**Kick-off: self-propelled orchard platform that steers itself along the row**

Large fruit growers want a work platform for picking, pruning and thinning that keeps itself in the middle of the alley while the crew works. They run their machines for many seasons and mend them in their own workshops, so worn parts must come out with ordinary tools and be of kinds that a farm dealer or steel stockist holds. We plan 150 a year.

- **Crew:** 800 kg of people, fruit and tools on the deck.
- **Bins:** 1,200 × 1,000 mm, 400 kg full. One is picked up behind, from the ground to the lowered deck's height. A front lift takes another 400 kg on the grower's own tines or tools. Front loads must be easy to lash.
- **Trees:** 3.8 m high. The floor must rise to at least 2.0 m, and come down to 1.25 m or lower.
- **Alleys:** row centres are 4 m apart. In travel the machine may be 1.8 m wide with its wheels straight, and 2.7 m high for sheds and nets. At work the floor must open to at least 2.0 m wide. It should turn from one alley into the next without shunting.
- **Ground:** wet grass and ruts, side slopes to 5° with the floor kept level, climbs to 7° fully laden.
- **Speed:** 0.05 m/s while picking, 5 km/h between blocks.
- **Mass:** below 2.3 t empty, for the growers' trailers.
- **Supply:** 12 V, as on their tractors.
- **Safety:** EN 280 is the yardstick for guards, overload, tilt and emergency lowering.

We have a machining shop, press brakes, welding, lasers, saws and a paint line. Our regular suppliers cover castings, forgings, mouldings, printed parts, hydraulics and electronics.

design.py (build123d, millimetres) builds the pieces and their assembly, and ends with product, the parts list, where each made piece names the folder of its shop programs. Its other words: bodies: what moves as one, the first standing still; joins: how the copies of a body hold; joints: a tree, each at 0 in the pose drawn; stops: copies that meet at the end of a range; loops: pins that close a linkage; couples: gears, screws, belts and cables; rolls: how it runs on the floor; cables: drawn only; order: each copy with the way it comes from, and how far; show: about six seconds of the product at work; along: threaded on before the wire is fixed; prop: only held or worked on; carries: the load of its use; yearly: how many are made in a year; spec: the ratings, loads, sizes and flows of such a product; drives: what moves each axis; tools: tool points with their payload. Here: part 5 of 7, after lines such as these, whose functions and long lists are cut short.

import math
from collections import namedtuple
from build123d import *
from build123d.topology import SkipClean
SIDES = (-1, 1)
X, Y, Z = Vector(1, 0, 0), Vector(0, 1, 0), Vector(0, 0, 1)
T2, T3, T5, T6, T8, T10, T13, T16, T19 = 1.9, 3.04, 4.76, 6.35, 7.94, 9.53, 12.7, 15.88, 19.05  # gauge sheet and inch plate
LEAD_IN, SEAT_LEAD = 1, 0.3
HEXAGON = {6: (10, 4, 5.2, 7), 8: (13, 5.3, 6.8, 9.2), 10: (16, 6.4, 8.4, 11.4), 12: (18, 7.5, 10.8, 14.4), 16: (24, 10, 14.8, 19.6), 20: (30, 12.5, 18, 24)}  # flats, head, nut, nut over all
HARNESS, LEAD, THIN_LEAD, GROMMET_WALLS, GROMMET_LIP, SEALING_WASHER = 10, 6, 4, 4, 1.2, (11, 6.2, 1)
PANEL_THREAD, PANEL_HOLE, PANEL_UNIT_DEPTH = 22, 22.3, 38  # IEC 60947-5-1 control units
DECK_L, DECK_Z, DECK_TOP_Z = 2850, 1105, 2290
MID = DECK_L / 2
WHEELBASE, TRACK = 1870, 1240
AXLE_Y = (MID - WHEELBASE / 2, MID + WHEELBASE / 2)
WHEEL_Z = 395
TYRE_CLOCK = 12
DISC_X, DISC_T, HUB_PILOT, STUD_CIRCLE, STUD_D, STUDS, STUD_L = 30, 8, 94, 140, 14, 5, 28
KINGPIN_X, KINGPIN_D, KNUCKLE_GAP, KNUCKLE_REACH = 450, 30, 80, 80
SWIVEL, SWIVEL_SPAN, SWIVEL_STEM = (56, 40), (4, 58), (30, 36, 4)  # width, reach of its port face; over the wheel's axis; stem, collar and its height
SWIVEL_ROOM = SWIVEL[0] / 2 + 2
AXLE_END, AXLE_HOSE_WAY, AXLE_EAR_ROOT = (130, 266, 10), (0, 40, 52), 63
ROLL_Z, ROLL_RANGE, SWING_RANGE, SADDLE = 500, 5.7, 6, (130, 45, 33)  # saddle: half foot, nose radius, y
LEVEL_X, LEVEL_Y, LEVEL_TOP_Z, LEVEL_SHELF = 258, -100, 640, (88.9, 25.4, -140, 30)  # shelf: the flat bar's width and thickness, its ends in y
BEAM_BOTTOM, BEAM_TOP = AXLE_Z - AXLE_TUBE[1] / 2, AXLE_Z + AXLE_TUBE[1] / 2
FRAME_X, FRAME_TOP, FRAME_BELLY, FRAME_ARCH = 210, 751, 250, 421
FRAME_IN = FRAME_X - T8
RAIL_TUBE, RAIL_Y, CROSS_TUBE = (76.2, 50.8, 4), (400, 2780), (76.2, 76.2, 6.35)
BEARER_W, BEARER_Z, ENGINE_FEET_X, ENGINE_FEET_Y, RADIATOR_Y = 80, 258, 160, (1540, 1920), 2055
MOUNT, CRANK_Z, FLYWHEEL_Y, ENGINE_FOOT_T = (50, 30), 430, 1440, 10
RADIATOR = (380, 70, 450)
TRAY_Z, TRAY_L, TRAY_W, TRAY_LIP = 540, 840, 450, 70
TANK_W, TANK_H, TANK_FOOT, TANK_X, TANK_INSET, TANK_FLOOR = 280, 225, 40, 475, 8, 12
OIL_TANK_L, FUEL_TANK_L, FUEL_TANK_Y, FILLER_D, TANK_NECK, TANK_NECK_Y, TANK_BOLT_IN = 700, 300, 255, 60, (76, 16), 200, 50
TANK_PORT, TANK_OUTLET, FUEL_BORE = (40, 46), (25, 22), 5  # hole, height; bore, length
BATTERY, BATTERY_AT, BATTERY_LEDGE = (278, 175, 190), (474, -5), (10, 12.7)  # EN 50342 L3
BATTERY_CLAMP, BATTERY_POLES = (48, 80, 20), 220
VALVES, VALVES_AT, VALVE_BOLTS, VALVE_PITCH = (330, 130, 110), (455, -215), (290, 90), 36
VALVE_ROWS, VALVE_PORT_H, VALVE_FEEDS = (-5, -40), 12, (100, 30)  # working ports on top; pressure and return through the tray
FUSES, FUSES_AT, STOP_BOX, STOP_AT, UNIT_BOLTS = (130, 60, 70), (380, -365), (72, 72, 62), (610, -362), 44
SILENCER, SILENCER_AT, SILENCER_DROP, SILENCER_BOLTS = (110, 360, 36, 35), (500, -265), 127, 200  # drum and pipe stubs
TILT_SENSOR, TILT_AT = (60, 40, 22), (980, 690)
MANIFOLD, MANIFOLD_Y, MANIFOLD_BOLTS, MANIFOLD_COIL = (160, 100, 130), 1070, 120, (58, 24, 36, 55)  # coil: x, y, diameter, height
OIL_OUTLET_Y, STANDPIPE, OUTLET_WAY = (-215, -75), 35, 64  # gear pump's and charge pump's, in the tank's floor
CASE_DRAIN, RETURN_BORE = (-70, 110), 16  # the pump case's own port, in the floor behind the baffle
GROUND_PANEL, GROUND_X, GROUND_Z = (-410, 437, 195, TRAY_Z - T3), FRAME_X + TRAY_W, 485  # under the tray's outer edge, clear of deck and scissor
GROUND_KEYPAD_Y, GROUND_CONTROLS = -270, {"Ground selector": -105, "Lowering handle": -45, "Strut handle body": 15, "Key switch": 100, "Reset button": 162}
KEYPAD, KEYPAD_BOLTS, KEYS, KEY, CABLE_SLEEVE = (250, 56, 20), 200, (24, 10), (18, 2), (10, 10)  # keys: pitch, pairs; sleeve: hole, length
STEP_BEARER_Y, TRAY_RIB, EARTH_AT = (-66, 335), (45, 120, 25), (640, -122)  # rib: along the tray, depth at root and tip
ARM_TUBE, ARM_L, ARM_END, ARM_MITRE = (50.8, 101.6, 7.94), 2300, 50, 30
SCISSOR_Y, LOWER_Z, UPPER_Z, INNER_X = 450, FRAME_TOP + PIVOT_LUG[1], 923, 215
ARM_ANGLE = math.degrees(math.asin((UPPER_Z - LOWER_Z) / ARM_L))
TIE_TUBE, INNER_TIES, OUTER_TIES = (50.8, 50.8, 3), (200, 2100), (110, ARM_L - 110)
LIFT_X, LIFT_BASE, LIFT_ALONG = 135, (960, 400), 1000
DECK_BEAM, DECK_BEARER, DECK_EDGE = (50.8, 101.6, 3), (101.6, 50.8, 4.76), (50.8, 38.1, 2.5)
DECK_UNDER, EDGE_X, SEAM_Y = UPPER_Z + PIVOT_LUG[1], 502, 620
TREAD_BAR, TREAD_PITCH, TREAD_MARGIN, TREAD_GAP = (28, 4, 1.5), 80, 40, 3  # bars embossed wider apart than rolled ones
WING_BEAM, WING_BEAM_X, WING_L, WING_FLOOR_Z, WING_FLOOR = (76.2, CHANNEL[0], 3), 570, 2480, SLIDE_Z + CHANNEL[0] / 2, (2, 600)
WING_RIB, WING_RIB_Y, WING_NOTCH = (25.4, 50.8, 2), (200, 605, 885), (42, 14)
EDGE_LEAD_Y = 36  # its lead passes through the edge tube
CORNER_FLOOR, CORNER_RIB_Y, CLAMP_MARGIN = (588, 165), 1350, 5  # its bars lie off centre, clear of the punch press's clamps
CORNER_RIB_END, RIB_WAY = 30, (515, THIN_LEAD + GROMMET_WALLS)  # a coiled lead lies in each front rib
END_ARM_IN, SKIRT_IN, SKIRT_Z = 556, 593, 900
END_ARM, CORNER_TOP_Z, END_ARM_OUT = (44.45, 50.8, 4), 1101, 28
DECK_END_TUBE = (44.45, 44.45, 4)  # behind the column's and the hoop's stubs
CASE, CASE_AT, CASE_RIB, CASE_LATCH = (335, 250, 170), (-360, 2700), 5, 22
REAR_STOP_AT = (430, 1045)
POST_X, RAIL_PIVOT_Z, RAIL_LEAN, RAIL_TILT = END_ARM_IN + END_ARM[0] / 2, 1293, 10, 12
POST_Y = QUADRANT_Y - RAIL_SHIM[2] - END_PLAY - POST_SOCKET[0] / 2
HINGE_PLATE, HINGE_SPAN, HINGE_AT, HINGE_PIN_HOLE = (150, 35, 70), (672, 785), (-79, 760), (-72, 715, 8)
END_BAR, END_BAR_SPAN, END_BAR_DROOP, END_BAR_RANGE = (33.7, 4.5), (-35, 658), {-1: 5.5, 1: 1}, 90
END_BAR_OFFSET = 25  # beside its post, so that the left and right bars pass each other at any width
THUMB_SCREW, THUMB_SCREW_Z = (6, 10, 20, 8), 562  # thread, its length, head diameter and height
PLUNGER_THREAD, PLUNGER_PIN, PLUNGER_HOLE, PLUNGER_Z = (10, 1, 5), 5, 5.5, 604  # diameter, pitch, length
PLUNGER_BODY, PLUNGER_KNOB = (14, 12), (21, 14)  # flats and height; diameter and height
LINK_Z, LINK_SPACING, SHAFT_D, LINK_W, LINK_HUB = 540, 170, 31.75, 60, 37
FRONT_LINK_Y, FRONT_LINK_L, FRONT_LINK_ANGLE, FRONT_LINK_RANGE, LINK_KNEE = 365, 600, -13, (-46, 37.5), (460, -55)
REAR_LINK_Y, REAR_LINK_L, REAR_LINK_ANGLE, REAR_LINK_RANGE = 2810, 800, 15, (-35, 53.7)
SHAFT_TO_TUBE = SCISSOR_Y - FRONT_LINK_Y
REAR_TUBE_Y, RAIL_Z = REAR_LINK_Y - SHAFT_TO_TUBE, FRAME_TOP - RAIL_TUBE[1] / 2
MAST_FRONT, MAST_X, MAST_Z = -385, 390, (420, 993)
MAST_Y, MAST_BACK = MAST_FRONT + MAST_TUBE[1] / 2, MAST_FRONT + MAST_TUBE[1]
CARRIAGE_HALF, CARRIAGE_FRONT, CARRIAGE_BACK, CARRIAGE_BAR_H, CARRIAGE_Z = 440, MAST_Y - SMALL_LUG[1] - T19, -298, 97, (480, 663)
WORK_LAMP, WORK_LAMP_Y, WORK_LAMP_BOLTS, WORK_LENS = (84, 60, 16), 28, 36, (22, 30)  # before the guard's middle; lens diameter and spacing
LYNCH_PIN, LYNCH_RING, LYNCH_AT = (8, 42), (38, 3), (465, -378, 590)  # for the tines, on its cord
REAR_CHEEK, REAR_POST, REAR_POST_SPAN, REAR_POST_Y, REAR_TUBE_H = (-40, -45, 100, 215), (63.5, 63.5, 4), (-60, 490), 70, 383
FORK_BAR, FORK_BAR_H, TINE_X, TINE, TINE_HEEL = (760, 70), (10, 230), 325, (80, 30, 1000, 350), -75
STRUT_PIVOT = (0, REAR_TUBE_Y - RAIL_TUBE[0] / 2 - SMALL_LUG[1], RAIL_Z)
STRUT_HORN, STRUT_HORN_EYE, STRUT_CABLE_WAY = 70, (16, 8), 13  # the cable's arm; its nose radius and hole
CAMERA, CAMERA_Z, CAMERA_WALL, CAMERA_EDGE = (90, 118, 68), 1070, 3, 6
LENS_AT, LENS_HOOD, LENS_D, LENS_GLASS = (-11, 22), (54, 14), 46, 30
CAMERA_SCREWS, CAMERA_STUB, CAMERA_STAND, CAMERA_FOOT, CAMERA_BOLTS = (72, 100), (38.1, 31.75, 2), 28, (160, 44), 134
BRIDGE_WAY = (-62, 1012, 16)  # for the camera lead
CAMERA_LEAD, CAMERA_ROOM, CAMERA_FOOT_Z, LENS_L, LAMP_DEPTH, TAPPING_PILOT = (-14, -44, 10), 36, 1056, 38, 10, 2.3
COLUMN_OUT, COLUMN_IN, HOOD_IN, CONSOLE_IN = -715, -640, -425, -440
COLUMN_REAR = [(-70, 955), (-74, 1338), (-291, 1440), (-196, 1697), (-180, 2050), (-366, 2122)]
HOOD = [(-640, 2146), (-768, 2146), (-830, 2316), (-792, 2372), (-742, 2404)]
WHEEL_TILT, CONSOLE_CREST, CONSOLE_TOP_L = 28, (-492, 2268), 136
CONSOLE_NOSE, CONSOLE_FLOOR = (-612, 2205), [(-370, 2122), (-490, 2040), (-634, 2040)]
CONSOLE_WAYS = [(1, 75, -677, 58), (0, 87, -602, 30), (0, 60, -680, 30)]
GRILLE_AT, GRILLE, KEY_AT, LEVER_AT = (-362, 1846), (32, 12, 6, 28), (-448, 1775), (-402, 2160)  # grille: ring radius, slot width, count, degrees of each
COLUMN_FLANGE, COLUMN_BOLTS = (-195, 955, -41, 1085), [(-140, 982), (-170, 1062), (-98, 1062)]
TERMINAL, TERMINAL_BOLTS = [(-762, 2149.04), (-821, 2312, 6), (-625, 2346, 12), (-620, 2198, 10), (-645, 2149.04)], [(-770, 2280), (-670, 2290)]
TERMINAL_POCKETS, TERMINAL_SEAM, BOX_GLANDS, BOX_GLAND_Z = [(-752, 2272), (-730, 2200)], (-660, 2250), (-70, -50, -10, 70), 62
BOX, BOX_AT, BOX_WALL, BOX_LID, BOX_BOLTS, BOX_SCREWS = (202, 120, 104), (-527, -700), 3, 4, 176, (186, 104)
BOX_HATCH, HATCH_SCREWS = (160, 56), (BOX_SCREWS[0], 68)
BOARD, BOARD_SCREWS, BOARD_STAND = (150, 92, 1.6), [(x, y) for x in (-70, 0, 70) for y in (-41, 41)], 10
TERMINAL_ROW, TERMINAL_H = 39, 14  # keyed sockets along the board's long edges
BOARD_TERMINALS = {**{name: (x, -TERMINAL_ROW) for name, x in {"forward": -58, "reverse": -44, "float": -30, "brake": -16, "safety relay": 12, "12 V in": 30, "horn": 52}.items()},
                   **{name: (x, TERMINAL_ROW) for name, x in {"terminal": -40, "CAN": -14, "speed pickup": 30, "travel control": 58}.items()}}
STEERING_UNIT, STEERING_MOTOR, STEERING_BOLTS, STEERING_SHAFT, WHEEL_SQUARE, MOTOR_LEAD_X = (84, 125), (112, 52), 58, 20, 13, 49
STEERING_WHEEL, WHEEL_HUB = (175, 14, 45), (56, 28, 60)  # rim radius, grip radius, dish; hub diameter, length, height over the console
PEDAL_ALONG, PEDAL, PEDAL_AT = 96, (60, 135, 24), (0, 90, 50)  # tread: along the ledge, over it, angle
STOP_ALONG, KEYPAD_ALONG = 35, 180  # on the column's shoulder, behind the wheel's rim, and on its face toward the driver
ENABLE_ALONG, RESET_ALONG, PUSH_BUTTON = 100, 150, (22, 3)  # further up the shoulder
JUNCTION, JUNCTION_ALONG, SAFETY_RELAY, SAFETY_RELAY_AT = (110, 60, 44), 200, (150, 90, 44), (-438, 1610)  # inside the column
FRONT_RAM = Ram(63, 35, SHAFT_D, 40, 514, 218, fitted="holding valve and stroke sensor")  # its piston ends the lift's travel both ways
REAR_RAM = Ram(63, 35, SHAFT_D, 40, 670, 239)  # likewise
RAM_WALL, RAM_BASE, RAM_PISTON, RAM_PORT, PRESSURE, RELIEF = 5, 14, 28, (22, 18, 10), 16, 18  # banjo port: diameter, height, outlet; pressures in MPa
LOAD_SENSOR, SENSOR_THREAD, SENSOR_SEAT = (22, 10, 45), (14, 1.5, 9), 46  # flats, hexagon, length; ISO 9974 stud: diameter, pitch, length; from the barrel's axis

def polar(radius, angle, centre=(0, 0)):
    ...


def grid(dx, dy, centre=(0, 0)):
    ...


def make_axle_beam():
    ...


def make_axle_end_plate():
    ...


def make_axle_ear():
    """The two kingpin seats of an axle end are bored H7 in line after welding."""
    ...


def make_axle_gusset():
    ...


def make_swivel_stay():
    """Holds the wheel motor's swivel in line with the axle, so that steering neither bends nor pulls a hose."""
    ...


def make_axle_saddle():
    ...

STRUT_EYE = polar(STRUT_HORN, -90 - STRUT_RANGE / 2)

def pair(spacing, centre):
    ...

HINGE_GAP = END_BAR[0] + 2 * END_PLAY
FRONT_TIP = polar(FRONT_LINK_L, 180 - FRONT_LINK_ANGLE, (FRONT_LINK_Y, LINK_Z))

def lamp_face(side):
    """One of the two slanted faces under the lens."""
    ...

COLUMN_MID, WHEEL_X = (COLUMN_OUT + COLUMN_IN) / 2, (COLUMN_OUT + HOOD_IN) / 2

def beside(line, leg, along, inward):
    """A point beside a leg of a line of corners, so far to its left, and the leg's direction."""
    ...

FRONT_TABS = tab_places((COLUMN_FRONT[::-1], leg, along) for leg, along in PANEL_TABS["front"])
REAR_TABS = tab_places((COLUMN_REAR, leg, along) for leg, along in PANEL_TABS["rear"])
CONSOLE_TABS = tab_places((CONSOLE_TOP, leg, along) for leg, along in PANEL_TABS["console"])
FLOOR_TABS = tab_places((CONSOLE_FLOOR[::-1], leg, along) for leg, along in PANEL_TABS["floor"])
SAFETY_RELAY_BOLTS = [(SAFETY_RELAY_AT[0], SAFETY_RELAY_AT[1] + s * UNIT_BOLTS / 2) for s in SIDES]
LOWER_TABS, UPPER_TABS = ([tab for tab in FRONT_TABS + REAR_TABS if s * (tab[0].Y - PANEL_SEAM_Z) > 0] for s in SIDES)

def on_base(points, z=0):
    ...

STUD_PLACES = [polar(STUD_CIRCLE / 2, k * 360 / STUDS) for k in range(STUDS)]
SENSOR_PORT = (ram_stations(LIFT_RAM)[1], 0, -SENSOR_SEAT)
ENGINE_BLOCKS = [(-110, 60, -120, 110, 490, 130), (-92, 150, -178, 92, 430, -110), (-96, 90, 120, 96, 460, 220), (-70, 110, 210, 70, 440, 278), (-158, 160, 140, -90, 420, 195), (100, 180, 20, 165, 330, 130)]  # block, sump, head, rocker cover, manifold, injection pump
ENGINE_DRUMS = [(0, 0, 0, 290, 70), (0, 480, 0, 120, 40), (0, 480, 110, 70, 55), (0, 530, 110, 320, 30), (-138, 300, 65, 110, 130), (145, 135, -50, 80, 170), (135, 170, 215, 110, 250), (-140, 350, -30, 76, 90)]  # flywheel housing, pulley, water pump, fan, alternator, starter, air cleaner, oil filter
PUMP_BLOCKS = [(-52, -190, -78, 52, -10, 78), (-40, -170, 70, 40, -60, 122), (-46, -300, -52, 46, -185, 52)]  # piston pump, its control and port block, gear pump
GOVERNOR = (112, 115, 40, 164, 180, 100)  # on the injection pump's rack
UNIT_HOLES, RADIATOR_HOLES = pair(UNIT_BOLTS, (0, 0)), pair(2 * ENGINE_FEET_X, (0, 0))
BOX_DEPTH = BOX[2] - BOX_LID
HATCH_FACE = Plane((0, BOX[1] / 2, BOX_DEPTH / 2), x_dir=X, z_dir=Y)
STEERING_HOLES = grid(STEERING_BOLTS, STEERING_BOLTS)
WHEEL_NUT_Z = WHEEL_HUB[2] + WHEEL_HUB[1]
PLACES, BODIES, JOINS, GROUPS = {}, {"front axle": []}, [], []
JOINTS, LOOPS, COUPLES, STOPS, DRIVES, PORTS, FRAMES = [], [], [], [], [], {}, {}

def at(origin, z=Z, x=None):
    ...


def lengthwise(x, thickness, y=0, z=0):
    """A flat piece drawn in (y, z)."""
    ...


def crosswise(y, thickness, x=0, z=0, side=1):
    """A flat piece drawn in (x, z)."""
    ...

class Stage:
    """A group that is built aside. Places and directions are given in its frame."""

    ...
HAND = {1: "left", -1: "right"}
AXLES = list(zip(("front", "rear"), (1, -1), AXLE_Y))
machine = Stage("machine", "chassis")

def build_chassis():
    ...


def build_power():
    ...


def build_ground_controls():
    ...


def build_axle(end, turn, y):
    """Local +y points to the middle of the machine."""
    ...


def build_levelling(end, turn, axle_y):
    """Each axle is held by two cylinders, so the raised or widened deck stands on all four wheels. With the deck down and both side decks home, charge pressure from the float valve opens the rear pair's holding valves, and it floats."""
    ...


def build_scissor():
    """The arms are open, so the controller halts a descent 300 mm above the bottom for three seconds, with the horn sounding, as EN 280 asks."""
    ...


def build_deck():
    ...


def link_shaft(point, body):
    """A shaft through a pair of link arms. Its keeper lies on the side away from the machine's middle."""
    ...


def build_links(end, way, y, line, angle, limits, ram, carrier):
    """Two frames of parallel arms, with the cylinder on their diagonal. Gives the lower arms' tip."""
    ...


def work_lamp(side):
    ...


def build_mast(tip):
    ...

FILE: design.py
def build_fork(tip):
    """The fork picks a bin off the ground and holds it behind the deck, where it is filled; the bin stays on the fork."""
    fork = Stage("fork frame with tines", "fork frame", Pos(tip))
    top = fork.put("Rear lift tube", at((0, REAR_POST_Y, REAR_TUBE_H), X), Z)
    posts = [fork.put("Rear lift post", Pos(s * (FRAME_X + REAR_POST[0] / 2), REAR_POST_Y, 0), X * s, weld=top) for s in SIDES]
    cheeks = [fork.put("Rear lift cheek", lengthwise(s * (FRAME_X - T8 / 2), T8), -X * s, weld=post) for s, post in zip(SIDES, posts)]
    cross = fork.put("Frame cross tube", at((0, SHAFT_TO_TUBE - (RAIL_TUBE[0] - RAIL_TUBE[1]) / 2, RAIL_Z - LINK_Z - LINK_SPACING), X, Z), Y, weld=cheeks)
    fork.lugs("Shaft lug", (0, 0, 0), X, -Y, REAR_RAM.eye, cross)
    face = REAR_POST_Y + REAR_POST[1] / 2 + T19
    for z in FORK_BAR_H:
        fork.put("Fork bar", crosswise(face - T19 / 2, T19, z=z), Y, weld=posts)
    for s in SIDES:
        fork.put("Fork tine", Pos(s * TINE_X, face, TINE_HEEL), Y)
        fork.screws("Bolt M16x50", [(s * TINE_X, face + TINE[1], z) for z in FORK_BAR_H], Y, travel=60)
    machine.fit(fork, Y)
    link_shaft(tip, "fork frame")
    link_shaft(tip + Z * LINK_SPACING, "fork frame")


BOX_PLACE = at((*BOX_AT, HOOD[0][1]), -Z, X)
CONSOLE_PLACE = at((WHEEL_X, *polar(CONSOLE_TOP_L / 2, -WHEEL_TILT, CONSOLE_CREST)), Vector(0, *polar(1, 90 - WHEEL_TILT)), X)


def on_back(leg, along):
    """A place on the outside of the column's back."""
    point, way = beside(COLUMN_REAR, leg, along, 0)
    return Plane((COLUMN_MID, point.X, point.Y), x_dir=(0, -way.X, -way.Y), z_dir=(0, way.Y, -way.X))


JUNCTION_SEAT, PEDAL_SEAT, KEYPAD_SEAT = on_back(0, JUNCTION_ALONG), on_back(1, PEDAL_ALONG), on_back(3, KEYPAD_ALONG)
BUTTON_SEATS = {"Stop button": on_back(4, STOP_ALONG), "Enabling button": on_back(4, ENABLE_ALONG), "Reset button": on_back(4, RESET_ALONG)}


def build_column():
    shell, upright = Stage("column weldment", "deck"), lengthwise(0, 0)
    side = shell.put("Column side", lengthwise(COLUMN_OUT + T3 / 2, T3), Z)
    strips = [shell.put(piece, upright, X * 320, weld=side) for piece in ("Column front", "Column back", "Console top", "Console floor", "Hood")]
    shell.put("Lamp bracket", upright, X, weld=strips[0])
    shell.put("Column foot", lengthwise(COLUMN_IN - T13 / 2, T13), X, weld=strips[:2])
    for strip, tabs, face in zip(strips, (FRONT_TABS, REAR_TABS, CONSOLE_TABS, FLOOR_TABS), (COLUMN_IN, COLUMN_IN, CONSOLE_IN, CONSOLE_IN)):
        for point, way in tabs:
            shell.put("Panel tab", at((face - T2 - T6, point.X, point.Y), X, Vector(0, way.X, way.Y)), X, weld=strip)
    column = Stage("column", "deck")
    column.fit(shell, Z)
    for leg, along, x, _ in CONSOLE_WAYS:
        point, way = beside(CONSOLE_FLOOR[::-1], leg, along, T3 / 2)
        normal = Vector(0, -way.Y, way.X)
        column.put("Hose grommet" if leg else "Console grommet", at((x, point.X, point.Y), normal), normal * 20, snap=strips[3])
    console, up = Plane(CONSOLE_PLACE), Plane(CONSOLE_PLACE).z_dir
    for piece, seat in BUTTON_SEATS.items():
        column.put(piece, seat.location, seat.z_dir)
        column.screws("Panel nut", [seat.offset(-T3).origin], -seat.z_dir)
    column.put("Steering unit", at(console.origin - up * T3, -up, X), X * 250)
    by = [column.put("Steering motor stator", CONSOLE_PLACE, up), column.put("Steering motor rotor", CONSOLE_PLACE, None, "steering wheel")]
    column.screws("Cap screw M10x60", [console.from_local_coords((x, y, STEERING_MOTOR[1] - 10)) for x, y in STEERING_HOLES], up, travel=80)
    column.put("Guidance terminal", at((COLUMN_OUT + T3, 0, 0), X, Y), X * 320)
    column.screws("Button screw M6x16", [(COLUMN_OUT, y, z) for y, z in TERMINAL_BOLTS], -X)
    column.put("Steering wheel", CONSOLE_PLACE * Pos(0, 0, WHEEL_HUB[2]), up, "steering wheel")
    column.screws("Lock nut M12", [console.origin + up * WHEEL_NUT_Z], up, "steering wheel")
    column.joint("steering wheel", "hinge", "deck", "steering wheel", console.origin, up)
    DRIVES.append({"joint": "steering wheel", "by": by, "rated": 7, "peak": 13, "speed": 360, "brake": False})
    for piece, seat, spacing in (("Pedal", PEDAL_SEAT, UNIT_BOLTS), ("Keypad", KEYPAD_SEAT, KEYPAD_BOLTS)):
        column.put(piece, seat.location, [seat.z_dir * 15, X * 150])
        column.screws("Bolt M6x16", [seat.from_local_coords((x, y, -T3)) for x, y in pair(spacing, (0, 0))], -seat.z_dir, travel=20)
    column.put("Junction box", at(JUNCTION_SEAT.offset(-T3).origin, -JUNCTION_SEAT.z_dir, JUNCTION_SEAT.x_dir), X)
    column.screws("Button screw M6x16", [JUNCTION_SEAT.from_local_coords(hole) for hole in on_base(UNIT_HOLES)], JUNCTION_SEAT.z_dir)
    column.put("Safety relay", at((COLUMN_OUT + T3, *SAFETY_RELAY_AT), X, Z), X)
    column.screws("Button screw M6x16", [(COLUMN_OUT, y, z) for y, z in SAFETY_RELAY_BOLTS], -X)
    column.put("Lower column panel", lengthwise(COLUMN_IN - T2 / 2, T2), X * 320)
    column.screws("Button screw M6x12", [(COLUMN_IN, p.X, p.Y) for p, _ in LOWER_TABS], X)
    for name, piece, face, tabs, control, (y, z) in (("column panel with key switch", "Upper column panel", COLUMN_IN, UPPER_TABS, "Key switch", KEY_AT),
                                                     ("console cover with control", "Console cover", CONSOLE_IN, CONSOLE_TABS + FLOOR_TABS, "Travel control", LEVER_AT)):
        cover = Stage(name, "deck")
        cover.put(piece, lengthwise(face - T2 / 2, T2), Z)
        cover.put(control, at((face, y, z), X, Y), X)
        cover.screws("Panel nut", [(face - T2, y, z)], -X)
        if control == "Key switch":
            cover.put("Horn", at((face - T2, *GRILLE_AT), -X), -X)
            cover.screws("Button screw M6x12", [(face, *GRILLE_AT)], X)
        column.fit(cover, X * 320)
        column.screws("Button screw M6x12", [(face, p.X, p.Y) for p, _ in tabs], X)
    box = Stage("interface box with board", "deck", BOX_PLACE)
    case = box.put("Interface box", Location(), Z)
    for k, x in enumerate(BOX_GLANDS):
        box.put("Grommet" if k else "Harness grommet", at((x, (BOX_WALL - BOX[1]) / 2, BOX_GLAND_Z), Y), -Y, snap=case)
    box.put("Interface board", Pos(0, 0, BOX_WALL + BOARD_STAND), Z)
    box.screws("Tapping screw 2.9x9.5", on_base(BOARD_SCREWS, BOX_WALL + BOARD_STAND + BOARD[2]), Z, travel=120)
    box.put("Interface box front", HATCH_FACE.location, Y)
    box.screws("Tapping screw 2.9x13", [HATCH_FACE.from_local_coords(hole) for hole in on_base(grid(*HATCH_SCREWS), BOX_WALL)], Y)
    column.fit(box, -Z)
    for piece, depth in (("Sealing washer", BOX_WALL), ("Button screw M6x16", BOX_WALL + SEALING_WASHER[2])):
        column.screws(piece, [box.point(x, y, depth) for x, y in pair(BOX_BOLTS, (0, 0))], -Z, travel=130)
    column.put("Interface box lid", BOX_PLACE * Pos(0, 0, BOX_DEPTH), -Z)
    column.screws("Tapping screw 2.9x13", [box.point(x, y, BOX[2]) for x, y in grid(*BOX_SCREWS)], -Z)
    machine.fit(column, -Y * 300)
    machine.screws("Bolt M12x25", [(COLUMN_IN + T10, y, z) for y, z in COLUMN_BOLTS], X, "deck")


def build_wheels():
    wheels = []
    for end, turn, y in AXLES:
        for s in SIDES:
            body, out = f"{end} {HAND[s]} wheel", X * s
            hub = Plane((s * TRACK / 2, y, WHEEL_Z), x_dir=Y * turn, z_dir=out)
            machine.put("Rim", hub.location, out * 450, body)
            wheels.append([body, machine.put("Tyre", at(hub.origin, -X, -Y) * Rot(0, 0, TYRE_CLOCK), None, body)])
            machine.screws("Wheel nut", [hub.from_local_coords((u, v, DISC_X + DISC_T)) for u, v in STUD_PLACES], out, body, 200)
    return wheels


machine.joint("front levelling", "hinge", "front axle", "chassis", (0, AXLE_Y[0], ROLL_Z), Y, range=[-ROLL_RANGE, ROLL_RANGE])
machine.joint("rear levelling", "hinge", "chassis", "rear axle", (0, AXLE_Y[1], ROLL_Z), Y, range=[-SWING_RANGE, SWING_RANGE])
build_chassis()
build_power()
build_ground_controls()
front_tip = build_links("front", -1, FRONT_LINK_Y, [(0, 0), LINK_KNEE, (FRONT_LINK_L, 0)], FRONT_LINK_ANGLE, FRONT_LINK_RANGE, FRONT_RAM, "mast")
rear_tip = build_links("rear", 1, REAR_LINK_Y, [(0, 0), (REAR_LINK_L, 0)], REAR_LINK_ANGLE, REAR_LINK_RANGE, REAR_RAM, "fork frame")
for axle_place in AXLES:
    build_axle(*axle_place)
    build_levelling(*axle_place)
build_scissor()
build_deck()
build_mast(front_tip)
build_fork(rear_tip)
build_column()
WHEELS = build_wheels()
machine.put("Equipment case", Pos(*CASE_AT, DECK_Z + TREAD_BAR[2]), [Z * 300, -Y * 400, Z * 1100], "deck", rests="End tread plate-2")


def copies(piece, part):
    return [place * part for place in PLACES[piece]]


# ---------------------------------------------------------------- hoses and cables
# Hoses end in crimped fittings and cables in keyed plugs or ring terminals, and both are tied to the frame every 300 mm; none of these is drawn
CABLES = []
HOSE, DRIVE_HOSE, PILOT_HOSE, RETURN_HOSE, SUCTION, COOLANT, FUEL_LINE = 12, 18, 8, RETURN_BORE + 8, 35, 28, 8
PUMP_HOSE = 24  # SAE 100R17, 16 mm bore, for the travel pump's whole flow
HEAVY_LEAD, TRUNK, CORE, CORD = 11, 12, 3, 2
LANE, EASY_BEND = 13, 7  # hose pitch; bend radius in diameters
RIBBON_X, RIBBON_START = 65, (790, 700)  # the first of the twelve lanes up the scissor; where they are tied in the chassis
LEVEL_LEAD, LEVEL_LANES = 75, {"crossed": 380, "feed": 354, "sensor": 330, "pilot": 320}  # beyond the levelling cylinders: how far, and at what heights


def on(body, *points):
    return [(body, Vector(point)) for point in points]


def within(body, *points):
    """Points in the frame that a body is built in."""
    return on(body, *[(FRAMES[body] * Pos(point)).position for point in points])


def lay(d, corners, finish="black rubber", tied_to=0):
    """A hose or cable along corners (body, point), each bent as widely as its legs allow. Where it passes to another body, the next bend is left free."""
    legs = [b[1] - a[1] for a, b in zip(corners, corners[1:])]
    ways = [leg.normalized() for leg in legs]
    want = [0, *(EASY_BEND * max(d, tied_to) * math.tan(math.radians(a.get_angle(b)) / 2) for a, b in zip(ways, ways[1:])), 0]
    room = [min(1, 0.94 * leg.length / (a + b or 1)) for leg, a, b in zip(legs, want, want[1:])]
    through = [[*corners[0], ways[0]]]
    for k, (body, point) in enumerate(corners[1:-1]):
        reach = want[k + 1] * min(room[k:k + 2])
        through += [[body, point - ways[k] * reach, ways[k]], [body, point + ways[k + 1] * reach, ways[k + 1]]][reach < 0.1 or body != corners[k][0]:]
    CABLES.append({"d": d, "finish": finish, "through": [*through, [*corners[-1], ways[-1]]]})


def banjo(name, k, way):
    """The last leg of a hose, which comes from the way given into a cylinder's port."""
    body, centre = PORTS[name][k]
    return on(body, centre + Vector(way), centre + Vector(way).normalized() * (RAM_PORT[0] / 2))


def valve_port(section, row):
    """The sections are numbered from -1 to 7; the first three serve the rear."""
    port = Vector(VALVES_AT[0] + (section - 3) * VALVE_PITCH, MID + VALVES_AT[1] + VALVE_ROWS[row], TRAY_Z + VALVES[2] + VALVE_PORT_H)
    return on("chassis", port, port + Z * (72 - 16 * row))


def from_valve(section, row, x):
    """From a valve section through the chassis side, as far in as x."""
    y, z = 932 - section * LANE, 640 - row * LANE
    return valve_port(section, row) + on("chassis", (268, y, z), (x, y, z))


def lane_x(lane):
    return RIBBON_X - lane * LANE


def up_scissor(lane):
    """Midway between the arms: a free loop at the lower pivot, under the inner arms' cross tube, and a second free loop round the centre pins' axis onto the hose bridge.
    Both loops unwind as the deck rises, so they are longest with the deck down."""
    def arm(k, along, up):
        y, z = polar(along, (ARM_ANGLE, -ARM_ANGLE)[k], (SCISSOR_Y, (LOWER_Z, UPPER_Z)[k]))
        return (x, y, z + up)

    x, (start, low), turn = lane_x(lane), RIBBON_START, ARM_L / 2 + 75
    on_tie, under_tube, on_bridge = TIE_TUBE[1] / 2 + 8, -CROSS_TUBE[1] / 2 - 8, ARM_TUBE[1] / 2 + T8 + 8
    return (on("chassis", (x, start, low), (x, arm(0, 95, 0)[1], low)) + on("inner arms", arm(0, 95, on_tie), arm(0, 330, on_tie), arm(0, 860, under_tube), arm(0, turn, under_tube - 10))
            + on("outer arms", arm(1, turn, on_bridge + 8), arm(1, 800, on_bridge), arm(1, 300, on_tie), arm(1, 40, on_tie)))


def along_links(x, z):
    """Through the axle pivot plates, tied along the front lift's lower arms, and up between the mast's shafts, with a free bend at each pivot."""
    (y, low), pivot = FRONT_TIP, (FRONT_LINK_Y, LINK_Z)
    ties = [beside([pivot, FRONT_TIP], 0, along, -55)[0] for along in (130, 440)]
    return (on("chassis", (x, 600, z), (x, 410, z)) + on("front lower links", *[(x, tie.X, tie.Y) for tie in ties])
            + on("mast", (x, y - 42, low + 45), (x, y - 42, low + LINK_SPACING + 50)))


def over_axle(end, turn, y, x, level):
    """Tied across the top of an axle near its pin, where it moves least against the chassis."""
    return on(end + " axle", (x, y + turn * 70, BEAM_TOP + 8), (x, y - turn * 80, BEAM_TOP + 8), (x, y + turn * (LEVEL_Y - LEVEL_LEAD), level))


def to_levelling(end, turn, side, k, level):
    """Round a levelling cylinder's barrel, below the chassis, into one of its ports."""
    name = f"{end} {HAND[side]} levelling"
    (_, corner), port = banjo(name, k, (-10 * side, -turn * LEVEL_LEAD, level - PORTS[name][k][1].Z))
    return on(end + " axle", corner, port[1])


def along_barrel(name, k, x):
    """To a bin lift cylinder's port; the hose to the far one is tied beside the near one."""
    body, near = PORTS[name][0]
    return on(body, near + X * x) * k + banjo(name, k, X * x)


def to_column(lane):
    """Under the deck's front, outside the raised mast's cheek and behind its tie bar, and in a hanging loop to the column's foot."""
    step = lane * LANE
    return on("deck", (-222 - step, 240, 958), (-224 - step, -110 + step, 925), (-420, -110 + step, 875 + 4 * lane), (-560, -160 + step, 835 + 9 * lane))


def from_scissor(lane):
    """A line of the scissor's ribbon that goes on to the column; the first four lanes serve the side decks."""
    return up_scissor(lane + 4) + on("deck", (lane_x(lane + 4), 390, 950)) + to_column(lane)


MANIFOLD_TOP, MANIFOLD_FRONT, MANIFOLD_BACK = BEARER_Z + T8 + MANIFOLD[2], MANIFOLD_Y - MANIFOLD[1] / 2, MANIFOLD_Y + MANIFOLD[1] / 2
COOLER_Y = RADIATOR_Y - RADIATOR[1] / 2


def from_rear(side, high, low, x, z):
    """From the rear axle: close under the chassis rail past the steered tyre, down behind the tray, and through the side plate to the manifold's back."""
    flank, lane = side * (FRAME_X + 11), low - 275
    return on("chassis", (flank, 2270, high), (flank, 1950 - lane, high), (flank, 1950 - lane, low), (flank, 1520, low), (side * 300, 1330 - lane, 385), (side * 150, 1325 - lane, 385),
              (side * x, 1200, z), (side * x, MANIFOLD_BACK, z))


def lay_drive():
    """The closed travel loop, its charge and drain lines, and the brakes' release lines."""
    pump_z, block_y = CRANK_Z - 10, FLYWHEEL_Y + PUMP_BLOCKS[1][1]
    for y, block in zip(OIL_OUTLET_Y, (PUMP_BLOCKS[2], PUMP_BLOCKS[0])):  # suction of the gear pump and of the charge pump
        lay(SUCTION, on("chassis", (-TANK_X, MID + y, TRAY_Z + TANK_FLOOR - TANK_OUTLET[1]), (-TANK_X, MID + y, pump_z), (block[0], MID + y, pump_z)))
    for d, x in ((PUMP_HOSE, -20), (PUMP_HOSE, 20), (PILOT_HOSE, 0)):  # the loop's two sides, and charge pressure for the brake and float valves
        lay(d, on("chassis", (x, block_y, 530), (x, MANIFOLD_BACK - 26, 530), (x, MANIFOLD_BACK - 26, MANIFOLD_TOP)))
    lay(DRIVE_HOSE, on("chassis", (0, MANIFOLD_BACK, 362), (0, FLYWHEEL_Y + PUMP_BLOCKS[0][1], 362)))  # flushing oil and the motors' drains, to the pump's case
    port = Vector(CASE_DRAIN[0] - TANK_X, MID + CASE_DRAIN[1], TRAY_Z + TANK_FLOOR - TANK_OUTLET[1])
    lay(RETURN_HOSE, on("chassis", (PUMP_BLOCKS[0][0], 1282, 475), (-110, 1282, 475), (-210, 1282, 450), (port.X, 1282, 432), (port.X, port.Y, 432), port))  # the case, straight to the tank
    lines = [(DRIVE_HOSE, 12, 5, 16, 519), (DRIVE_HOSE, -12, 5, 16, 541), (PILOT_HOSE, 9, -12, 34, 503), (PILOT_HOSE, -9, -12, 46, 494)]  # two working lines, brake release, case drain
    for s in SIDES:
        for (d, dy, dz, x, level), port_y, high, low, port in zip(lines, (14, 36, 14, 14), (660, 641, 627, 618), (275, 295, 310, 319), ((60, 290), (60, 315), (36, 322), (36, 335))):
            swivel, z = s * (KINGPIN_X - SWIVEL[1]), WHEEL_Z + AXLE_HOSE_WAY[1] + dz
            front, rear, turn = AXLE_Y[0] + dy, AXLE_Y[1] - dy, s * (251 + dy - dz)
            lay(d, on("front axle", (swivel, front, z), (s * 316, front, z), (turn, front, z))
                + on("chassis", (turn, 630, level - 6), (s * x, 630, level - 3), (s * x, MANIFOLD_FRONT + port_y, level), (s * x, MANIFOLD_FRONT + port_y, MANIFOLD_TOP)))
            lay(d, on("rear axle", (swivel, rear, z), (s * 316, rear, z), (s * 232, rear, z)) + from_rear(s, high, low, *port))
    level = LEVEL_LANES["pilot"]
    right, left = (to_levelling("rear", -1, s, 1, level) for s in SIDES)  # the pilot ports are drawn as one with the cylinders' upper ports
    lay(PILOT_HOSE, from_rear(-1, 609, 328, 18, 335)[:0:-1] + on("chassis", (-221, 2235, 609), (-155, 2235, 580)) + on("rear axle", (-155, 2215, BEAM_TOP + 8)) + over_axle(*AXLES[1], -155, level) + right)
    lay(PILOT_HOSE, right[::-1] + left)

def lay_hoses():
    feeds, port_z, pump_z = pair(VALVE_FEEDS[0], (VALVES_AT[0], MID + VALVES_AT[1])), TRAY_Z + TANK_PORT[1], CRANK_Z - 10
    lay(DRIVE_HOSE, on("chassis", (PUMP_BLOCKS[2][3], feeds[0][1], pump_z), (*feeds[0], pump_z), (*feeds[0], TRAY_Z)))  # pressure to the valve bank
    lay(RETURN_HOSE, on("chassis", (*feeds[1], TRAY_Z), (*feeds[1], 440), (330, 1800, 365), (150, 1800, 365), (150, COOLER_Y, 365)))  # return to the cooler
    top = TRAY_Z + TANK_H + TANK_NECK[1] + 22
    lay(RETURN_HOSE, on("chassis", (-172, COOLER_Y, 645), (-172, 1870, 645), (-380, 1840, 645), (-TANK_X, 1810, top), (-TANK_X, MID + TANK_NECK_Y + FILLER_D / 2 + 14, top)))  # cooler to filter
    for k in (0, 1):
        feed_x, feed_z = 150 + k * LANE, LEVEL_LANES["feed"] - k * LANE
        ends = (on("chassis", (250, 2130, 690 - k * LANE), (265, 2232, 615 - k * LANE), (feed_x, 2232, 605 - k * LANE)) + on("rear axle", (feed_x, 2205, BEAM_TOP + 8))
                + over_axle(*AXLES[1], feed_x, feed_z) + to_levelling("rear", -1, 1, k, feed_z),
                on("chassis", (236, 2060, 690 - k * LANE), (245, 2182, 570 - k * LANE), (115, 2182, 570 - k * LANE)) + banjo("rear steering", 1 - k, (45, 0, 55)),
                on("chassis", (222, 2100, 690 - k * LANE), (225, 2200, 625 - k * LANE), (120, 2200, 615 - k * LANE), (120, 2480, 607 - k * LANE), (110, 2820, 640 - k * LANE)) + along_barrel("rear bin lift", k, 100 + k * LANE))
        for section, end in enumerate(ends, -1):
            x, y, z = 236 - 14 * section, 1056 - 16 * section, 690 - k * LANE
            lay(HOSE, valve_port(section, k) + on("chassis", (352 + 12 * section, y, z), (x, y, z)) + end)
        lay(HOSE, from_valve(2, 1 - k, LIFT_X - 90) + banjo("left lift", k, (-90, -30, -20)))
        lay(HOSE, banjo("left lift", k, -X)[1:] + banjo("right lift", k, X)[1:])
        arch, inner, outer = 860 + k * LANE, -52 + 20 * k, -156 - k * LANE  # a standing loop behind the mast rolls with the carriage
        lay(HOSE, from_valve(3, k, -95) + along_links(-105 - k * LANE, 615) + on("mast", (outer, -228, 720))
            + on("carriage", (outer, -228, arch), (inner, -228, arch), (inner, -228, 634 + 15 * k)) + banjo("carriage", k, Z * (53, -213)[k]))
        lay(HOSE, from_valve(4, k, feed_x) + on("chassis", (feed_x, 700, BEAM_TOP + 30)) + over_axle(*AXLES[0], feed_x, feed_z) + to_levelling("front", 1, 1, k, feed_z))
        for end, turn, _ in AXLES:  # crossed, so that one cylinder pushes as the other pulls
            level = LEVEL_LANES["crossed"] - k * LANE
            lay(HOSE, to_levelling(end, turn, 1, k, level)[::-1] + to_levelling(end, turn, -1, 1 - k, level))
        lay(HOSE, from_valve(5, k, 88) + on("chassis", (110, 600, 620 - k * LANE), (110, 405, 620 - k * LANE)) + along_barrel("front bin lift", k, 100 + k * LANE))
    for lane, (section, row, name, k) in enumerate(((7, 1, "left side deck", 0), (6, 1, "right side deck", 1), (6, 0, "right side deck", 0), (7, 0, "left side deck", 1))):
        x, turn, (_, port) = 175 + lane * LANE, 400 - lane * LANE, PORTS[name][k]
        lay(HOSE, from_valve(section, row, lane_x(lane)) + up_scissor(lane) + on("deck", (lane_x(lane), turn, 958), (x, turn, 962)) + banjo(name, k, Vector(x, port.Y, 962) - port))
    console, valves = Plane(CONSOLE_PLACE), Vector(VALVES_AT[0] - VALVES[0] / 2, MID + VALVES_AT[1] - 40, 612)
    sources = [*[banjo("front steering", k, (-50, 30, 60 + 20 * k))[::-1] for k in (0, 1)], on("chassis", (0, FLYWHEEL_Y + PUMP_BLOCKS[2][1], 470), (-5, 1000, 470)),
               on("chassis", valves, valves - X * 45, (245, 930, 590), (lane_x(7), 925, 575))]
    for lane, source in enumerate(sources):  # the steering unit's two cylinder lines, its pressure from the priority valve, and its return to the valve bank's tank gallery
        pair_no, k = divmod(lane, 2)
        x, port = -703 + LANE * pair_no, console.from_local_coords((-STEERING_UNIT[0] / 2, 30 * k - 15, -60 - 35 * pair_no))
        rise = on("chassis", (lane_x(lane + 4), 880, 470), (lane_x(lane + 4), 880, RIBBON_START[1])) * (lane < 3)
        lay(HOSE, source + rise + from_scissor(lane) + on("deck", (x, -170 + lane * LANE, 845), (x, -170 + 18 * k, 1150), (x, -400 + 18 * k, 1420), (x, -285 + 18 * k, 1720),
                                                         (x + 9, -345 + 18 * k, 1960), (x + 15, port.Y - 10 - 22 * k * (1 - pair_no), port.Z), port))
    silencer = Vector(SILENCER[1] / 2 + SILENCER[3] - SILENCER_AT[0], MID - SILENCER_AT[1], TRAY_Z - T3 - SILENCER_DROP)
    lay(SILENCER[2], on("chassis", (-134, silencer.Y, CRANK_Z + ENGINE_BLOCKS[4][2]), (-134, silencer.Y, silencer.Z), silencer), "stainless steel")  # flexible exhaust
    lay(COOLANT, on("chassis", (55, FLYWHEEL_Y + ENGINE_BLOCKS[3][4], 690), (150, COOLER_Y, 690)))
    lay(COOLANT, on("chassis", (-70, FLYWHEEL_Y + ENGINE_BLOCKS[0][4], 340), (-70, COOLER_Y, 340)))
    fuel_y = MID + FUEL_TANK_Y + FUEL_TANK_L / 2 + 15.5
    lay(FUEL_LINE, on("chassis", (TANK_X, fuel_y, port_z), (TANK_X, fuel_y + 35, port_z), (140, 1900, 575), (140, 1850, 520), (140, FLYWHEEL_Y + ENGINE_BLOCKS[5][4], 520)))
    neck_y, neck_z = MID + FUEL_TANK_Y, TRAY_Z + TANK_H + TANK_NECK[1] / 2
    lay(FUEL_LINE, on("chassis", (130, 1740, CRANK_Z + ENGINE_BLOCKS[5][5]), (150, 1740, 578), (312, 1740, 590), (312, neck_y, neck_z + 22), (TANK_X - TANK_NECK[0] / 2, neck_y, neck_z)))  # leak-off


def to_interlock(side):
    """Through the front corner rib, round the end arm, up the back of the post and along the end bar, with a free bend at the rail's pivot and another on the bar's axis. It is coiled in the rib, and drawn straight."""
    def post(x, behind, z):
        return (x, side * (behind - POST_Y), z)

    rib_y, rib_z, under, outside = -side * CORNER_RIB_Y, WING_FLOOR_Z - WING_RIB[1] / 2, WING_FLOOR_Z - WING_RIB[1] - 20, END_ARM_IN + END_ARM[0] + LEAD
    past_bolt = HINGE_GAP / 2 + T8 + 20
    hinge = side * END_BAR_OFFSET + past_bolt
    return (on("deck", (side * 12, MID - CORNER_RIB_Y, 968), (side * 12, MID - CORNER_RIB_Y, rib_z))
            + within(HAND[side] + " side deck", (RIB_WAY[0] - 60, rib_y, rib_z), (RIB_WAY[0], rib_y, rib_z), (RIB_WAY[0], rib_y, under), post(outside, 55, under), post(outside, 55, 1066),
                     post(POST_X + 20, 10, 1072), post(POST_X + 20, 10, 1130), post(POST_X + 16, 19, 1165), post(POST_X + 16, 24, 1235))
            + within(HAND[side] + " rail", post(16, 24, 70), post(16, 24, 205), post(16, 11, 250), post(16, 11, 540), post(0, 22, 600), post(0, hinge, 690),
                     post(HINGE_AT[0], hinge, 690), post(HINGE_AT[0], hinge, HINGE_AT[1] - 25))
            + within(f"front {HAND[side]} end bar", (past_bolt, 0, 0), (past_bolt, 0, 70), (END_BAR[0] / 2 + 2, 0, 140), (END_BAR[0] / 2 + 2, 0, 470), (END_BAR[0] / 2, side * 14, 530),
                     (END_BAR[0] / 2 + 2, side * 14, THUMB_SCREW_Z + 10), (END_BAR[0] / 2 + 6, side * 3, PLUNGER_Z - PLUNGER_BODY[0] / 2)))


def lay_cables():
    (x0, y0), _, _, (x1, y1) = grid(*FUSES[:2], (FUSES_AT[0], MID + FUSES_AT[1]))
    (plus, pole_y), (minus, _) = pair(BATTERY_POLES, (BATTERY_AT[0], MID + BATTERY_AT[1]))
    pole_z, z = TRAY_Z + BATTERY[2], TRAY_Z + 30
    lay(HEAVY_LEAD, on("chassis", (plus, pole_y, pole_z), (plus, pole_y, pole_z + 40), (plus, 1300, pole_z + 40), (262, 1300, 610), (262, y1 - 12, z), (x0, y1 - 12, z)), "red rubber")
    lay(HEAVY_LEAD, on("chassis", (minus, pole_y, pole_z), (minus, pole_y, pole_z + 40), (305, 1500, pole_z + 40), (300, 1570, 615), (ENGINE_BLOCKS[2][3], 1570, 615)))
    earth = Vector(EARTH_AT[0], MID + EARTH_AT[1], TRAY_Z + HEXAGON[8][1])
    lay(LEAD, on("chassis", (minus + 9, pole_y, pole_z - 9), (earth.X, pole_y, pole_z - 9), earth + Z * 60, earth))  # minus to the frame's earth stud
    lay(LEAD, on("chassis", earth, earth + Vector(0, -30, 20), (earth.X, y1 + 32, z - 15), (x1 - 15, y1 + 32, z - 15), (x1 - 15, y1, z - 15)))  # and on to the fuse box's minus bar
    lay(HEAVY_LEAD, on("chassis", (x0, y0 + 28, z - 10), (240, y0 + 28, z - 10), (240, 1535, 590), (165, 1535, 590), (160, 1525, 380), (160, FLYWHEEL_Y + ENGINE_DRUMS[5][1], 380)), "red rubber")  # starter
    lay(LEAD, on("chassis", (x0, y0 + 12, z + 10), (224, y0 + 12, z + 10), (224, 1660, 580), (140, 1660, 582), (140, 1660, CRANK_Z + ENGINE_BLOCKS[5][5])))  # engine loom
    plug = Vector(GOVERNOR[0] + 20, FLYWHEEL_Y + GOVERNOR[1] + 40, CRANK_Z + GOVERNOR[5])
    lay(LEAD, on("chassis", (x0, y0 + 6, z + 2), (216, y0 + 6, z + 2), (216, plug.Y, z + 2), (plug.X, plug.Y, z + 2), plug))  # governor: +12V, 0 V, CAN
    lay(LEAD, on("chassis", (x0 + 15, y1, z - 15), (x0 + 15, y1 + 28, z - 15), (278, y1 + 28, z - 15), (278, 1310, z - 10), (200, 1345, 568), (20, 1345, 590), (20, 1345, CRANK_Z + PUMP_BLOCKS[1][5])))  # pump coils
    lay(HARNESS, on("chassis", (x1 - 40, y1, z), (x1 - 40, MID + VALVES_AT[1] - VALVES[1] / 2, z)))  # valve bank
    for s in SIDES:  # float valve and brake valve
        coil, y, low = Vector(s * MANIFOLD_COIL[0], MANIFOLD_Y + MANIFOLD_COIL[1], MANIFOLD_TOP + MANIFOLD_COIL[3]), 944 - 4 * s, z - 22
        lay(LEAD, on("chassis", (x0 + 86 + 4 * s, y0, low), (x0 + 86 + 4 * s, y + 25, low), (290, y, low), (coil.X, y, 552), (coil.X, coil.Y, 520), coil))
    keypad, selector = (Vector(GROUND_X, MID + y, GROUND_Z) for y in (GROUND_KEYPAD_Y, GROUND_CONTROLS["Ground selector"]))
    for x, end in ((x1 - 22, selector - X * PANEL_UNIT_DEPTH), (x1 - 10, keypad)):  # ground controls, round the tray's lip
        lay(LEAD, on("chassis", (x, y0, z - 15), (x, 992, z - 15), (x, 992, 458), (x + 100, 1080, 462), (x + 140, end.Y, GROUND_Z), end))
    for k, piece in enumerate(("Key switch", "Reset button")):
        x, y, end = x1 + 42 - 10 * k, y0 + 20 - 8 * k, Vector(GROUND_X - PANEL_UNIT_DEPTH, MID + GROUND_CONTROLS[piece], GROUND_Z)
        lay(LEAD, on("chassis", (x1, y, z - 15), (x, y, z - 15), (x, 992, z - 15), (x, 992, 448), (x + 80, 1080, 448), (x + 80, 1500, 465), (x + 80, end.Y, GROUND_Z), end))
    lay(LEAD, on("chassis", (x1, y0 + 30, z), (STOP_AT[0] - STOP_BOX[0] / 2, y0 + 30, z)))  # side stop
    tilt_x = FRAME_IN - TILT_SENSOR[2] / 2
    lay(LEAD, on("chassis", (x0, y1 - 10, 600), (tilt_x, 1100, 602), (tilt_x, 1090, TILT_AT[1]), (tilt_x, TILT_AT[0] + TILT_SENSOR[0] / 2, TILT_AT[1])))

    def sensor(name, way):
        """The plug of a stroke sensor, which is drawn as one with the cylinder's rear port."""
        return banjo(name, 0, way)

    tilt = on("chassis", (tilt_x, TILT_AT[0] - TILT_SENSOR[0] / 2, TILT_AT[1]), (tilt_x, TILT_AT[0] - TILT_SENSOR[0] - 2, TILT_AT[1]))
    lay(LEAD, tilt + on("chassis", (tilt_x - 10, 935, 580)) + sensor("left lift", X * 45))  # the bus goes on from one stroke sensor to the next
    lay(LEAD, sensor("left lift", (-30, 30, 30))[::-1] + sensor("right lift", (30, 30, 30)))
    for s, barrel in zip(SIDES, map(Plane, PLACES["Lift cylinder barrel"])):  # and round each lift cylinder to its load sensor
        tip, side = barrel.from_local_coords(SENSOR_PORT) - barrel.z_dir * LOAD_SENSOR[2], X * (s * 48)
        lay(LEAD, on(HAND[s] + " lift barrel", tip, tip - barrel.z_dir * 25, tip - barrel.z_dir * 25 + side) + sensor(HAND[s] + " lift", side - barrel.x_dir * 20))
    lay(LEAD, sensor("right lift", -X * 45)[::-1] + on("chassis", (-185, 800, 400), (-20, 730, 380)) + sensor("front steering", (-20, 50, 20)))
    lay(LEAD, sensor("left lift", X * 55)[::-1] + on("chassis", (196, 1120, 500), (196, 2130, 500), (60, 2170, 400)) + sensor("rear steering", X * 50))
    for end, turn, y in AXLES:
        for s in SIDES:
            lay(LEAD, sensor(end + " steering", Z * 76)[::-1] + on(end + " axle", (s * 139, y + turn * 140, BEAM_TOP + 8)) + over_axle(end, turn, y, s * 139, LEVEL_LANES["sensor"])
                + to_levelling(end, turn, s, 0, LEVEL_LANES["sensor"]))
    lay(LEAD, sensor("front steering", (-20, 20, 60))[::-1] + on("chassis", (-92, 680, 610), (-92, 590, 610), (-92, 400, 610)) + sensor("front bin lift", -X * 90))

    def from_fuses(k, x):
        return on("chassis", (x0 + 15 + 15 * k, y0, z - 10), (x0 + 15 + 15 * k, y0 - 50, z - 10), (280, 915 - 14 * k, z - 8), (x, 915 - 14 * k, z - 8))

    lay(LEAD, from_fuses(3, 185) + on("chassis", (180, 656, 552), (262, 656, 552)) + on("front axle", *[(x, AXLE_Y[0], WHEEL_Z + up) for x, up in ((275, 62), (340, 60), (400, 62))])
        + on("front left knuckle", (KINGPIN_X + SWIVEL_ROOM, AXLE_Y[0], WHEEL_Z + 62)))  # speed pickup, over the kingpins' axis
    (lead_x, lead_z, _), back = CAMERA_LEAD, MAST_FRONT - T5 - CAMERA_STAND - T3
    lay(LEAD, from_fuses(1, -70) + on("chassis", (-130, 690, 615)) + along_links(-130, 615)
        + on("mast", (-178, -250, 740), (-70, -228, 935), (BRIDGE_WAY[0], -235, BRIDGE_WAY[1]), (BRIDGE_WAY[0], MAST_FRONT, BRIDGE_WAY[1]), (BRIDGE_WAY[0], back + 12, BRIDGE_WAY[1]), (lead_x, back + 24, CAMERA_Z + lead_z),
             (lead_x, back - 18, CAMERA_Z + lead_z), (LENS_AT[0], back - 20, CAMERA_Z + LENS_AT[1]), (LENS_AT[0], back - CAMERA[2] - LENS_HOOD[1] + LENS_L, CAMERA_Z + LENS_AT[1])), "#a0549c rubber")
    camera = at((0, back, CAMERA_Z), -Y, X)
    for s in SIDES:  # the lamps hang on the camera module
        lamp = (camera * lamp_face(s) * Pos(0, 0, -LAMP_DEPTH)).position
        lay(CORE, on("mast", lamp, lamp + Y * CAMERA_ROOM, *[(camera * Pos(LENS_AT[0] + s * 10, LENS_AT[1], depth)).position for depth in (16, CAMERA[2] + LENS_HOOD[1] - LENS_L)]))
    right, left = (work_lamp(s).from_local_coords((20, -20 * s, -WORK_LAMP[2] / 2)) for s in SIDES)
    behind, low = MAST_BACK + THIN_LEAD + 2, CARRIAGE_Z[1] - LEAD
    lay(THIN_LEAD, on("chassis", (x0 + 7, y0, z + 12), (x0 + 7, y0 - 50, z + 12), (270, 845, z + 6), (-90, 845, z + 6), (-140, 690, 615)) + along_links(-140, 615) + on("mast", (-181, -220, 720))
        + on("carriage", (-181, -228, 886), (-14, -228, 886), (-14, -228, low), (-120, behind, low), (-320, behind, low), (right.X, behind, right.Z), right), tied_to=LEAD)  # work lamps, with the carriage's hoses
    lay(THIN_LEAD, on("carriage", right + Z * 6, (right.X, behind, right.Z + 6), (-320, behind + 5, low), (320, behind + 5, low), (left.X, behind, left.Z), left))
    lay(CORD, on("carriage", LYNCH_AT, (*LYNCH_AT[:2], CARRIAGE_Z[1])))

    def from_board(terminal, entry, reach):
        """From a terminal through one of the box's cable entries."""
        (x, y), gland = BOARD_TERMINALS[terminal], BOX_GLANDS[entry]
        over = [(x, y, BOX_GLAND_Z + 4 * entry)] * (y > 0 or abs(x - gland) > 15)
        points = [(x, y, BOX_WALL + BOARD_STAND + BOARD[2] + TERMINAL_H), *over, (gland, -30, BOX_GLAND_Z)]
        points += [(gland, -BOX[1] / 2 - out, BOX_GLAND_Z) for out in sorted({0, reach})]
        return on("deck", *[(BOX_PLACE * Pos(point)).position for point in points])

    def junction(end, x, depth):
        """From a socket in the junction box's lower (-1) or upper (1) end."""
        socket = JUNCTION_SEAT.from_local_coords((-end * JUNCTION[0] / 2, 0, -T3 - depth)) + X * x
        return on("deck", socket, socket + Z * (45 * end))

    def relay(end, dy, height):
        """From a socket in the safety relay's lower or upper end."""
        socket = Vector(COLUMN_OUT + T3 + height, SAFETY_RELAY_AT[0] + dy, SAFETY_RELAY_AT[1] + end * SAFETY_RELAY[0] / 2)
        return on("deck", socket, socket + Z * (50 * end))

    def up_column(x, depth):
        """From the junction box round the pedal's notch."""
        return junction(1, x, depth) + on("deck", (COLUMN_MID + x, -330 - depth, 1400))

    for lane, x in ((4, -8), (5, 12)):  # power harness and signal harness
        lay(TRUNK, from_fuses(2 * (lane - 4), lane_x(lane + 4)) + from_scissor(lane) + on("deck", (COLUMN_MID + x, -170 + lane * LANE, 850)) + junction(-1, x, 24)[::-1])
    for terminal in ("forward", "reverse", "float", "brake", "safety relay", "12 V in", "speed pickup"):  # cores of the board's harness
        lay(CORE, from_board(terminal, 0, 0))
    loop = on("deck", (-600, -544, 1990), (-600, -552, 1880), (-600, -490, 1795), (-600, -370, 1795), (-600, -290, 1850), (-600, -290, 2015), (-680, -262, 2015))
    lay(HARNESS, up_column(6, 10) + on("deck", (-672, -255, 1720)) + loop[::-1] + from_board("CAN", 0, 96)[::-1])
    console, outside = Plane(CONSOLE_PLACE), COLUMN_IN + LEAD
    lay(LEAD, from_fuses(4, lane_x(10)) + from_scissor(6)
        + on("deck", (-610, -215, 925), (outside, -215, 1000), (outside, -300, 1440), (outside, -215, 1700), (outside, -200, 1940), (-620, -240, 2020), (-620, -500, 2020),
             (-606, -552, 2010), (-606, -552, 2174), (-606, -632, 2174)), "light grey rubber", HOSE)  # the camera's data, on to the terminal
    lay(LEAD, from_board("terminal", 1, 35) + on("deck", (BOX_AT[0] + BOX_GLANDS[1], -605, 2174), (BOX_AT[0] + BOX_GLANDS[1], -632, 2174)))  # terminal: +12V, 0 V, CAN
    lay(LEAD, from_board("travel control", 3, 200) + on("deck", (CONSOLE_IN - PANEL_UNIT_DEPTH - 42, *LEVER_AT), (CONSOLE_IN - PANEL_UNIT_DEPTH, *LEVER_AT)))
    lay(LEAD, from_board("horn", 2, 59) + on("deck", (-600, -578, 2062), (-683, -578, 2066), (-683, -578, 2005), (-655, -460, 1900), (-655, GRILLE_AT[0] - 42, GRILLE_AT[1])))
    lay(HARNESS, up_column(6, 24) + on("deck", (-668, -490, 1500), (-690, -495, 1900), (-680, -568, 2000), (-680, -568, 2085), (-540, -520, 2085),
                                      *[console.from_local_coords((MOTOR_LEAD_X, 0, depth)) for depth in (-140, 0)]))  # steering motor: +DRIVE, 0 V, CAN
    lay(LEAD, up_column(20, 34) + on("deck", (-660, -385, 1660), (-702, -400, 1725), (-702, *KEY_AT), (COLUMN_IN - PANEL_UNIT_DEPTH, *KEY_AT)))  # key: +BAT, ignition, glow, start
    lay(LEAD, up_column(20, 10) + on("deck", (-657, -240, 1720), *[KEYPAD_SEAT.offset(depth).origin for depth in (-55, -CABLE_SLEEVE[1], 0)]))  # keypad: +12V, 0 V, CAN
    lay(HARNESS, up_column(6, 38) + relay(-1, 20, 26)[::-1])  # safety relay: supply, CAN, +SAFE, contactors, fuel solenoid, side stop, ground selector, ground reset
    lay(LEAD, relay(-1, 4, 28) + on("deck", (-655, -400, 1400), (-655, -250, 1290), *[PEDAL_SEAT.offset(depth).origin for depth in (-70, 0)]))
    for k, seat in enumerate(BUTTON_SEATS.values()):
        lay(LEAD, relay(1, 28 - 10 * k, 28) + on("deck", (-700, -390 - 10 * k, 1790), (-700, -380 - 10 * k, 1890 + 10 * k), (-660, -360 - 10 * k, 1935 + 15 * k),
                                                   *[seat.offset(depth).origin for depth in (-90, -PANEL_UNIT_DEPTH)]))
    bank = Vector(VALVES_AT[0] + 20, MID + VALVES_AT[1] - VALVES[1] / 2, 622)
    lay(HARNESS, on("chassis", bank, (bank.X, 1020, bank.Z), (280, 860, 584), (lane_x(11), 860, 584)) + from_scissor(7)
        + on("deck", (-660, -135, 880), (-660, -135, 1020), (-660, -195, 1130), (-654, -430, 1400)) + relay(-1, -14, 38)[::-1])  # the safety relay's own lead to the deck lift, side deck and unloading coils
    edge_x, edge_z, shelf = EDGE_X + DECK_EDGE[0], DECK_Z - DECK_EDGE[1] / 2, DECK_UNDER + DECK_END_TUBE[1] + 12
    home = [sensor(HAND[s] + " side deck", (s * 45, 0, 10)) for s in SIDES]
    lay(THIN_LEAD, home[0][::-1] + on("deck", (60, MID + 70, 970), (-60, MID - 70, 970)) + home[1])  # the side decks' end-of-stroke sensors, in series
    edges = [on("deck", (s * 4, 85, 968), (s * 4, 85, shelf), (s * 4, 12, shelf), (s * 300, 12, shelf), (s * 380, 12, edge_z), (s * 440, EDGE_LEAD_Y, edge_z), (s * edge_x, EDGE_LEAD_Y, edge_z)) for s in SIDES]
    rear_stop = on("deck", (29, 400, 968), (0, 480, 975), (0, 2760, 975), (0, 2760, shelf), (0, 2815, shelf), (REAR_STOP_AT[0], 2815, REAR_STOP_AT[1]), (REAR_STOP_AT[0], DECK_L, REAR_STOP_AT[1]))
    ends = [(THIN_LEAD, to_interlock(-1)), *[(LEAD, edge) for edge in edges], (THIN_LEAD, to_interlock(1)), (LEAD, rear_stop),
            (THIN_LEAD, on("deck", (22, 400, 968), (-8, 480, 975), (-8, MID - 220, 975), (-215, MID - 140, 975)) + sensor("left side deck", (-35, 0, -35)))]
    for k, (d, end) in enumerate(ends):
        x, y = -705 + 7 * k, -104 + 7 * k
        lay(d, relay(-1, -34, 7 + 6 * k) + on("deck", (x, -450, 1400), (x, -215, 1100), (x, -200, 862 + 7 * k), (-560, -165 + 7 * k, 885 + 4 * k), (-420, y, 910), (-235 - 7 * k, y, 945),
                                             (-235 - 7 * k, 125 + 7 * k, 968), (end[0][1].X, 125 + 7 * k, 968)) + end)


def lay_controls():
    """Bowden cables from the ground panel: to the lowering valves of both lift cylinders, and to the maintenance strut."""
    lowering, strut = (Vector(GROUND_X - PANEL_UNIT_DEPTH, MID + GROUND_CONTROLS[piece], GROUND_Z) for piece in ("Lowering handle", "Strut handle body"))
    for s in SIDES:  # the valves are drawn as one with the cylinders' rear ports
        start = lowering + Y * (s * LEAD / 2)
        lay(LEAD, on("chassis", start, start - X * 120, (300, 1250, 458 + 4 * s), (70, 1250, 458 + 4 * s), (70, 1180, 500), (s * 85, 1130, 500)) + banjo(HAND[s] + " lift", 0, X * (-50 * s)))
    y, z = STRUT_PIVOT[1] - STRUT_EYE[0] - STRUT_HORN_EYE[0], RAIL_Z + STRUT_EYE[1]
    lay(LEAD, on("strut handle", strut + X * (2 * LEAD_IN)) + on("chassis", strut - X * 70, (500, 1560, 455), (240, 1870, 450), (240, 1900, 596), (216, 2000, 596), (216, 2160, 596), (190, 2205, 640), (0, 2205, z), (0, 2440, z))
        + on("maintenance strut", (0, y, z)))  # its sheath ends in the last axle pivot plate


lay_drive()
lay_hoses()
lay_cables()
lay_controls()

if __name__ == "__main__":
    assembly = Compound(children=[
        *copies("Axle beam", make_axle_beam()),  # Axle beam
        *copies("Axle end plate", make_axle_end_plate()),  # Axle end plate
        *copies("Axle ear", make_axle_ear()),  # Axle ear
        *copies("Axle gusset", make_axle_gusset()),  # Axle gusset
        *copies("Swivel stay", make_swivel_stay()),  # Swivel stay
        *copies("Axle saddle", make_axle_saddle()),  # Axle saddle
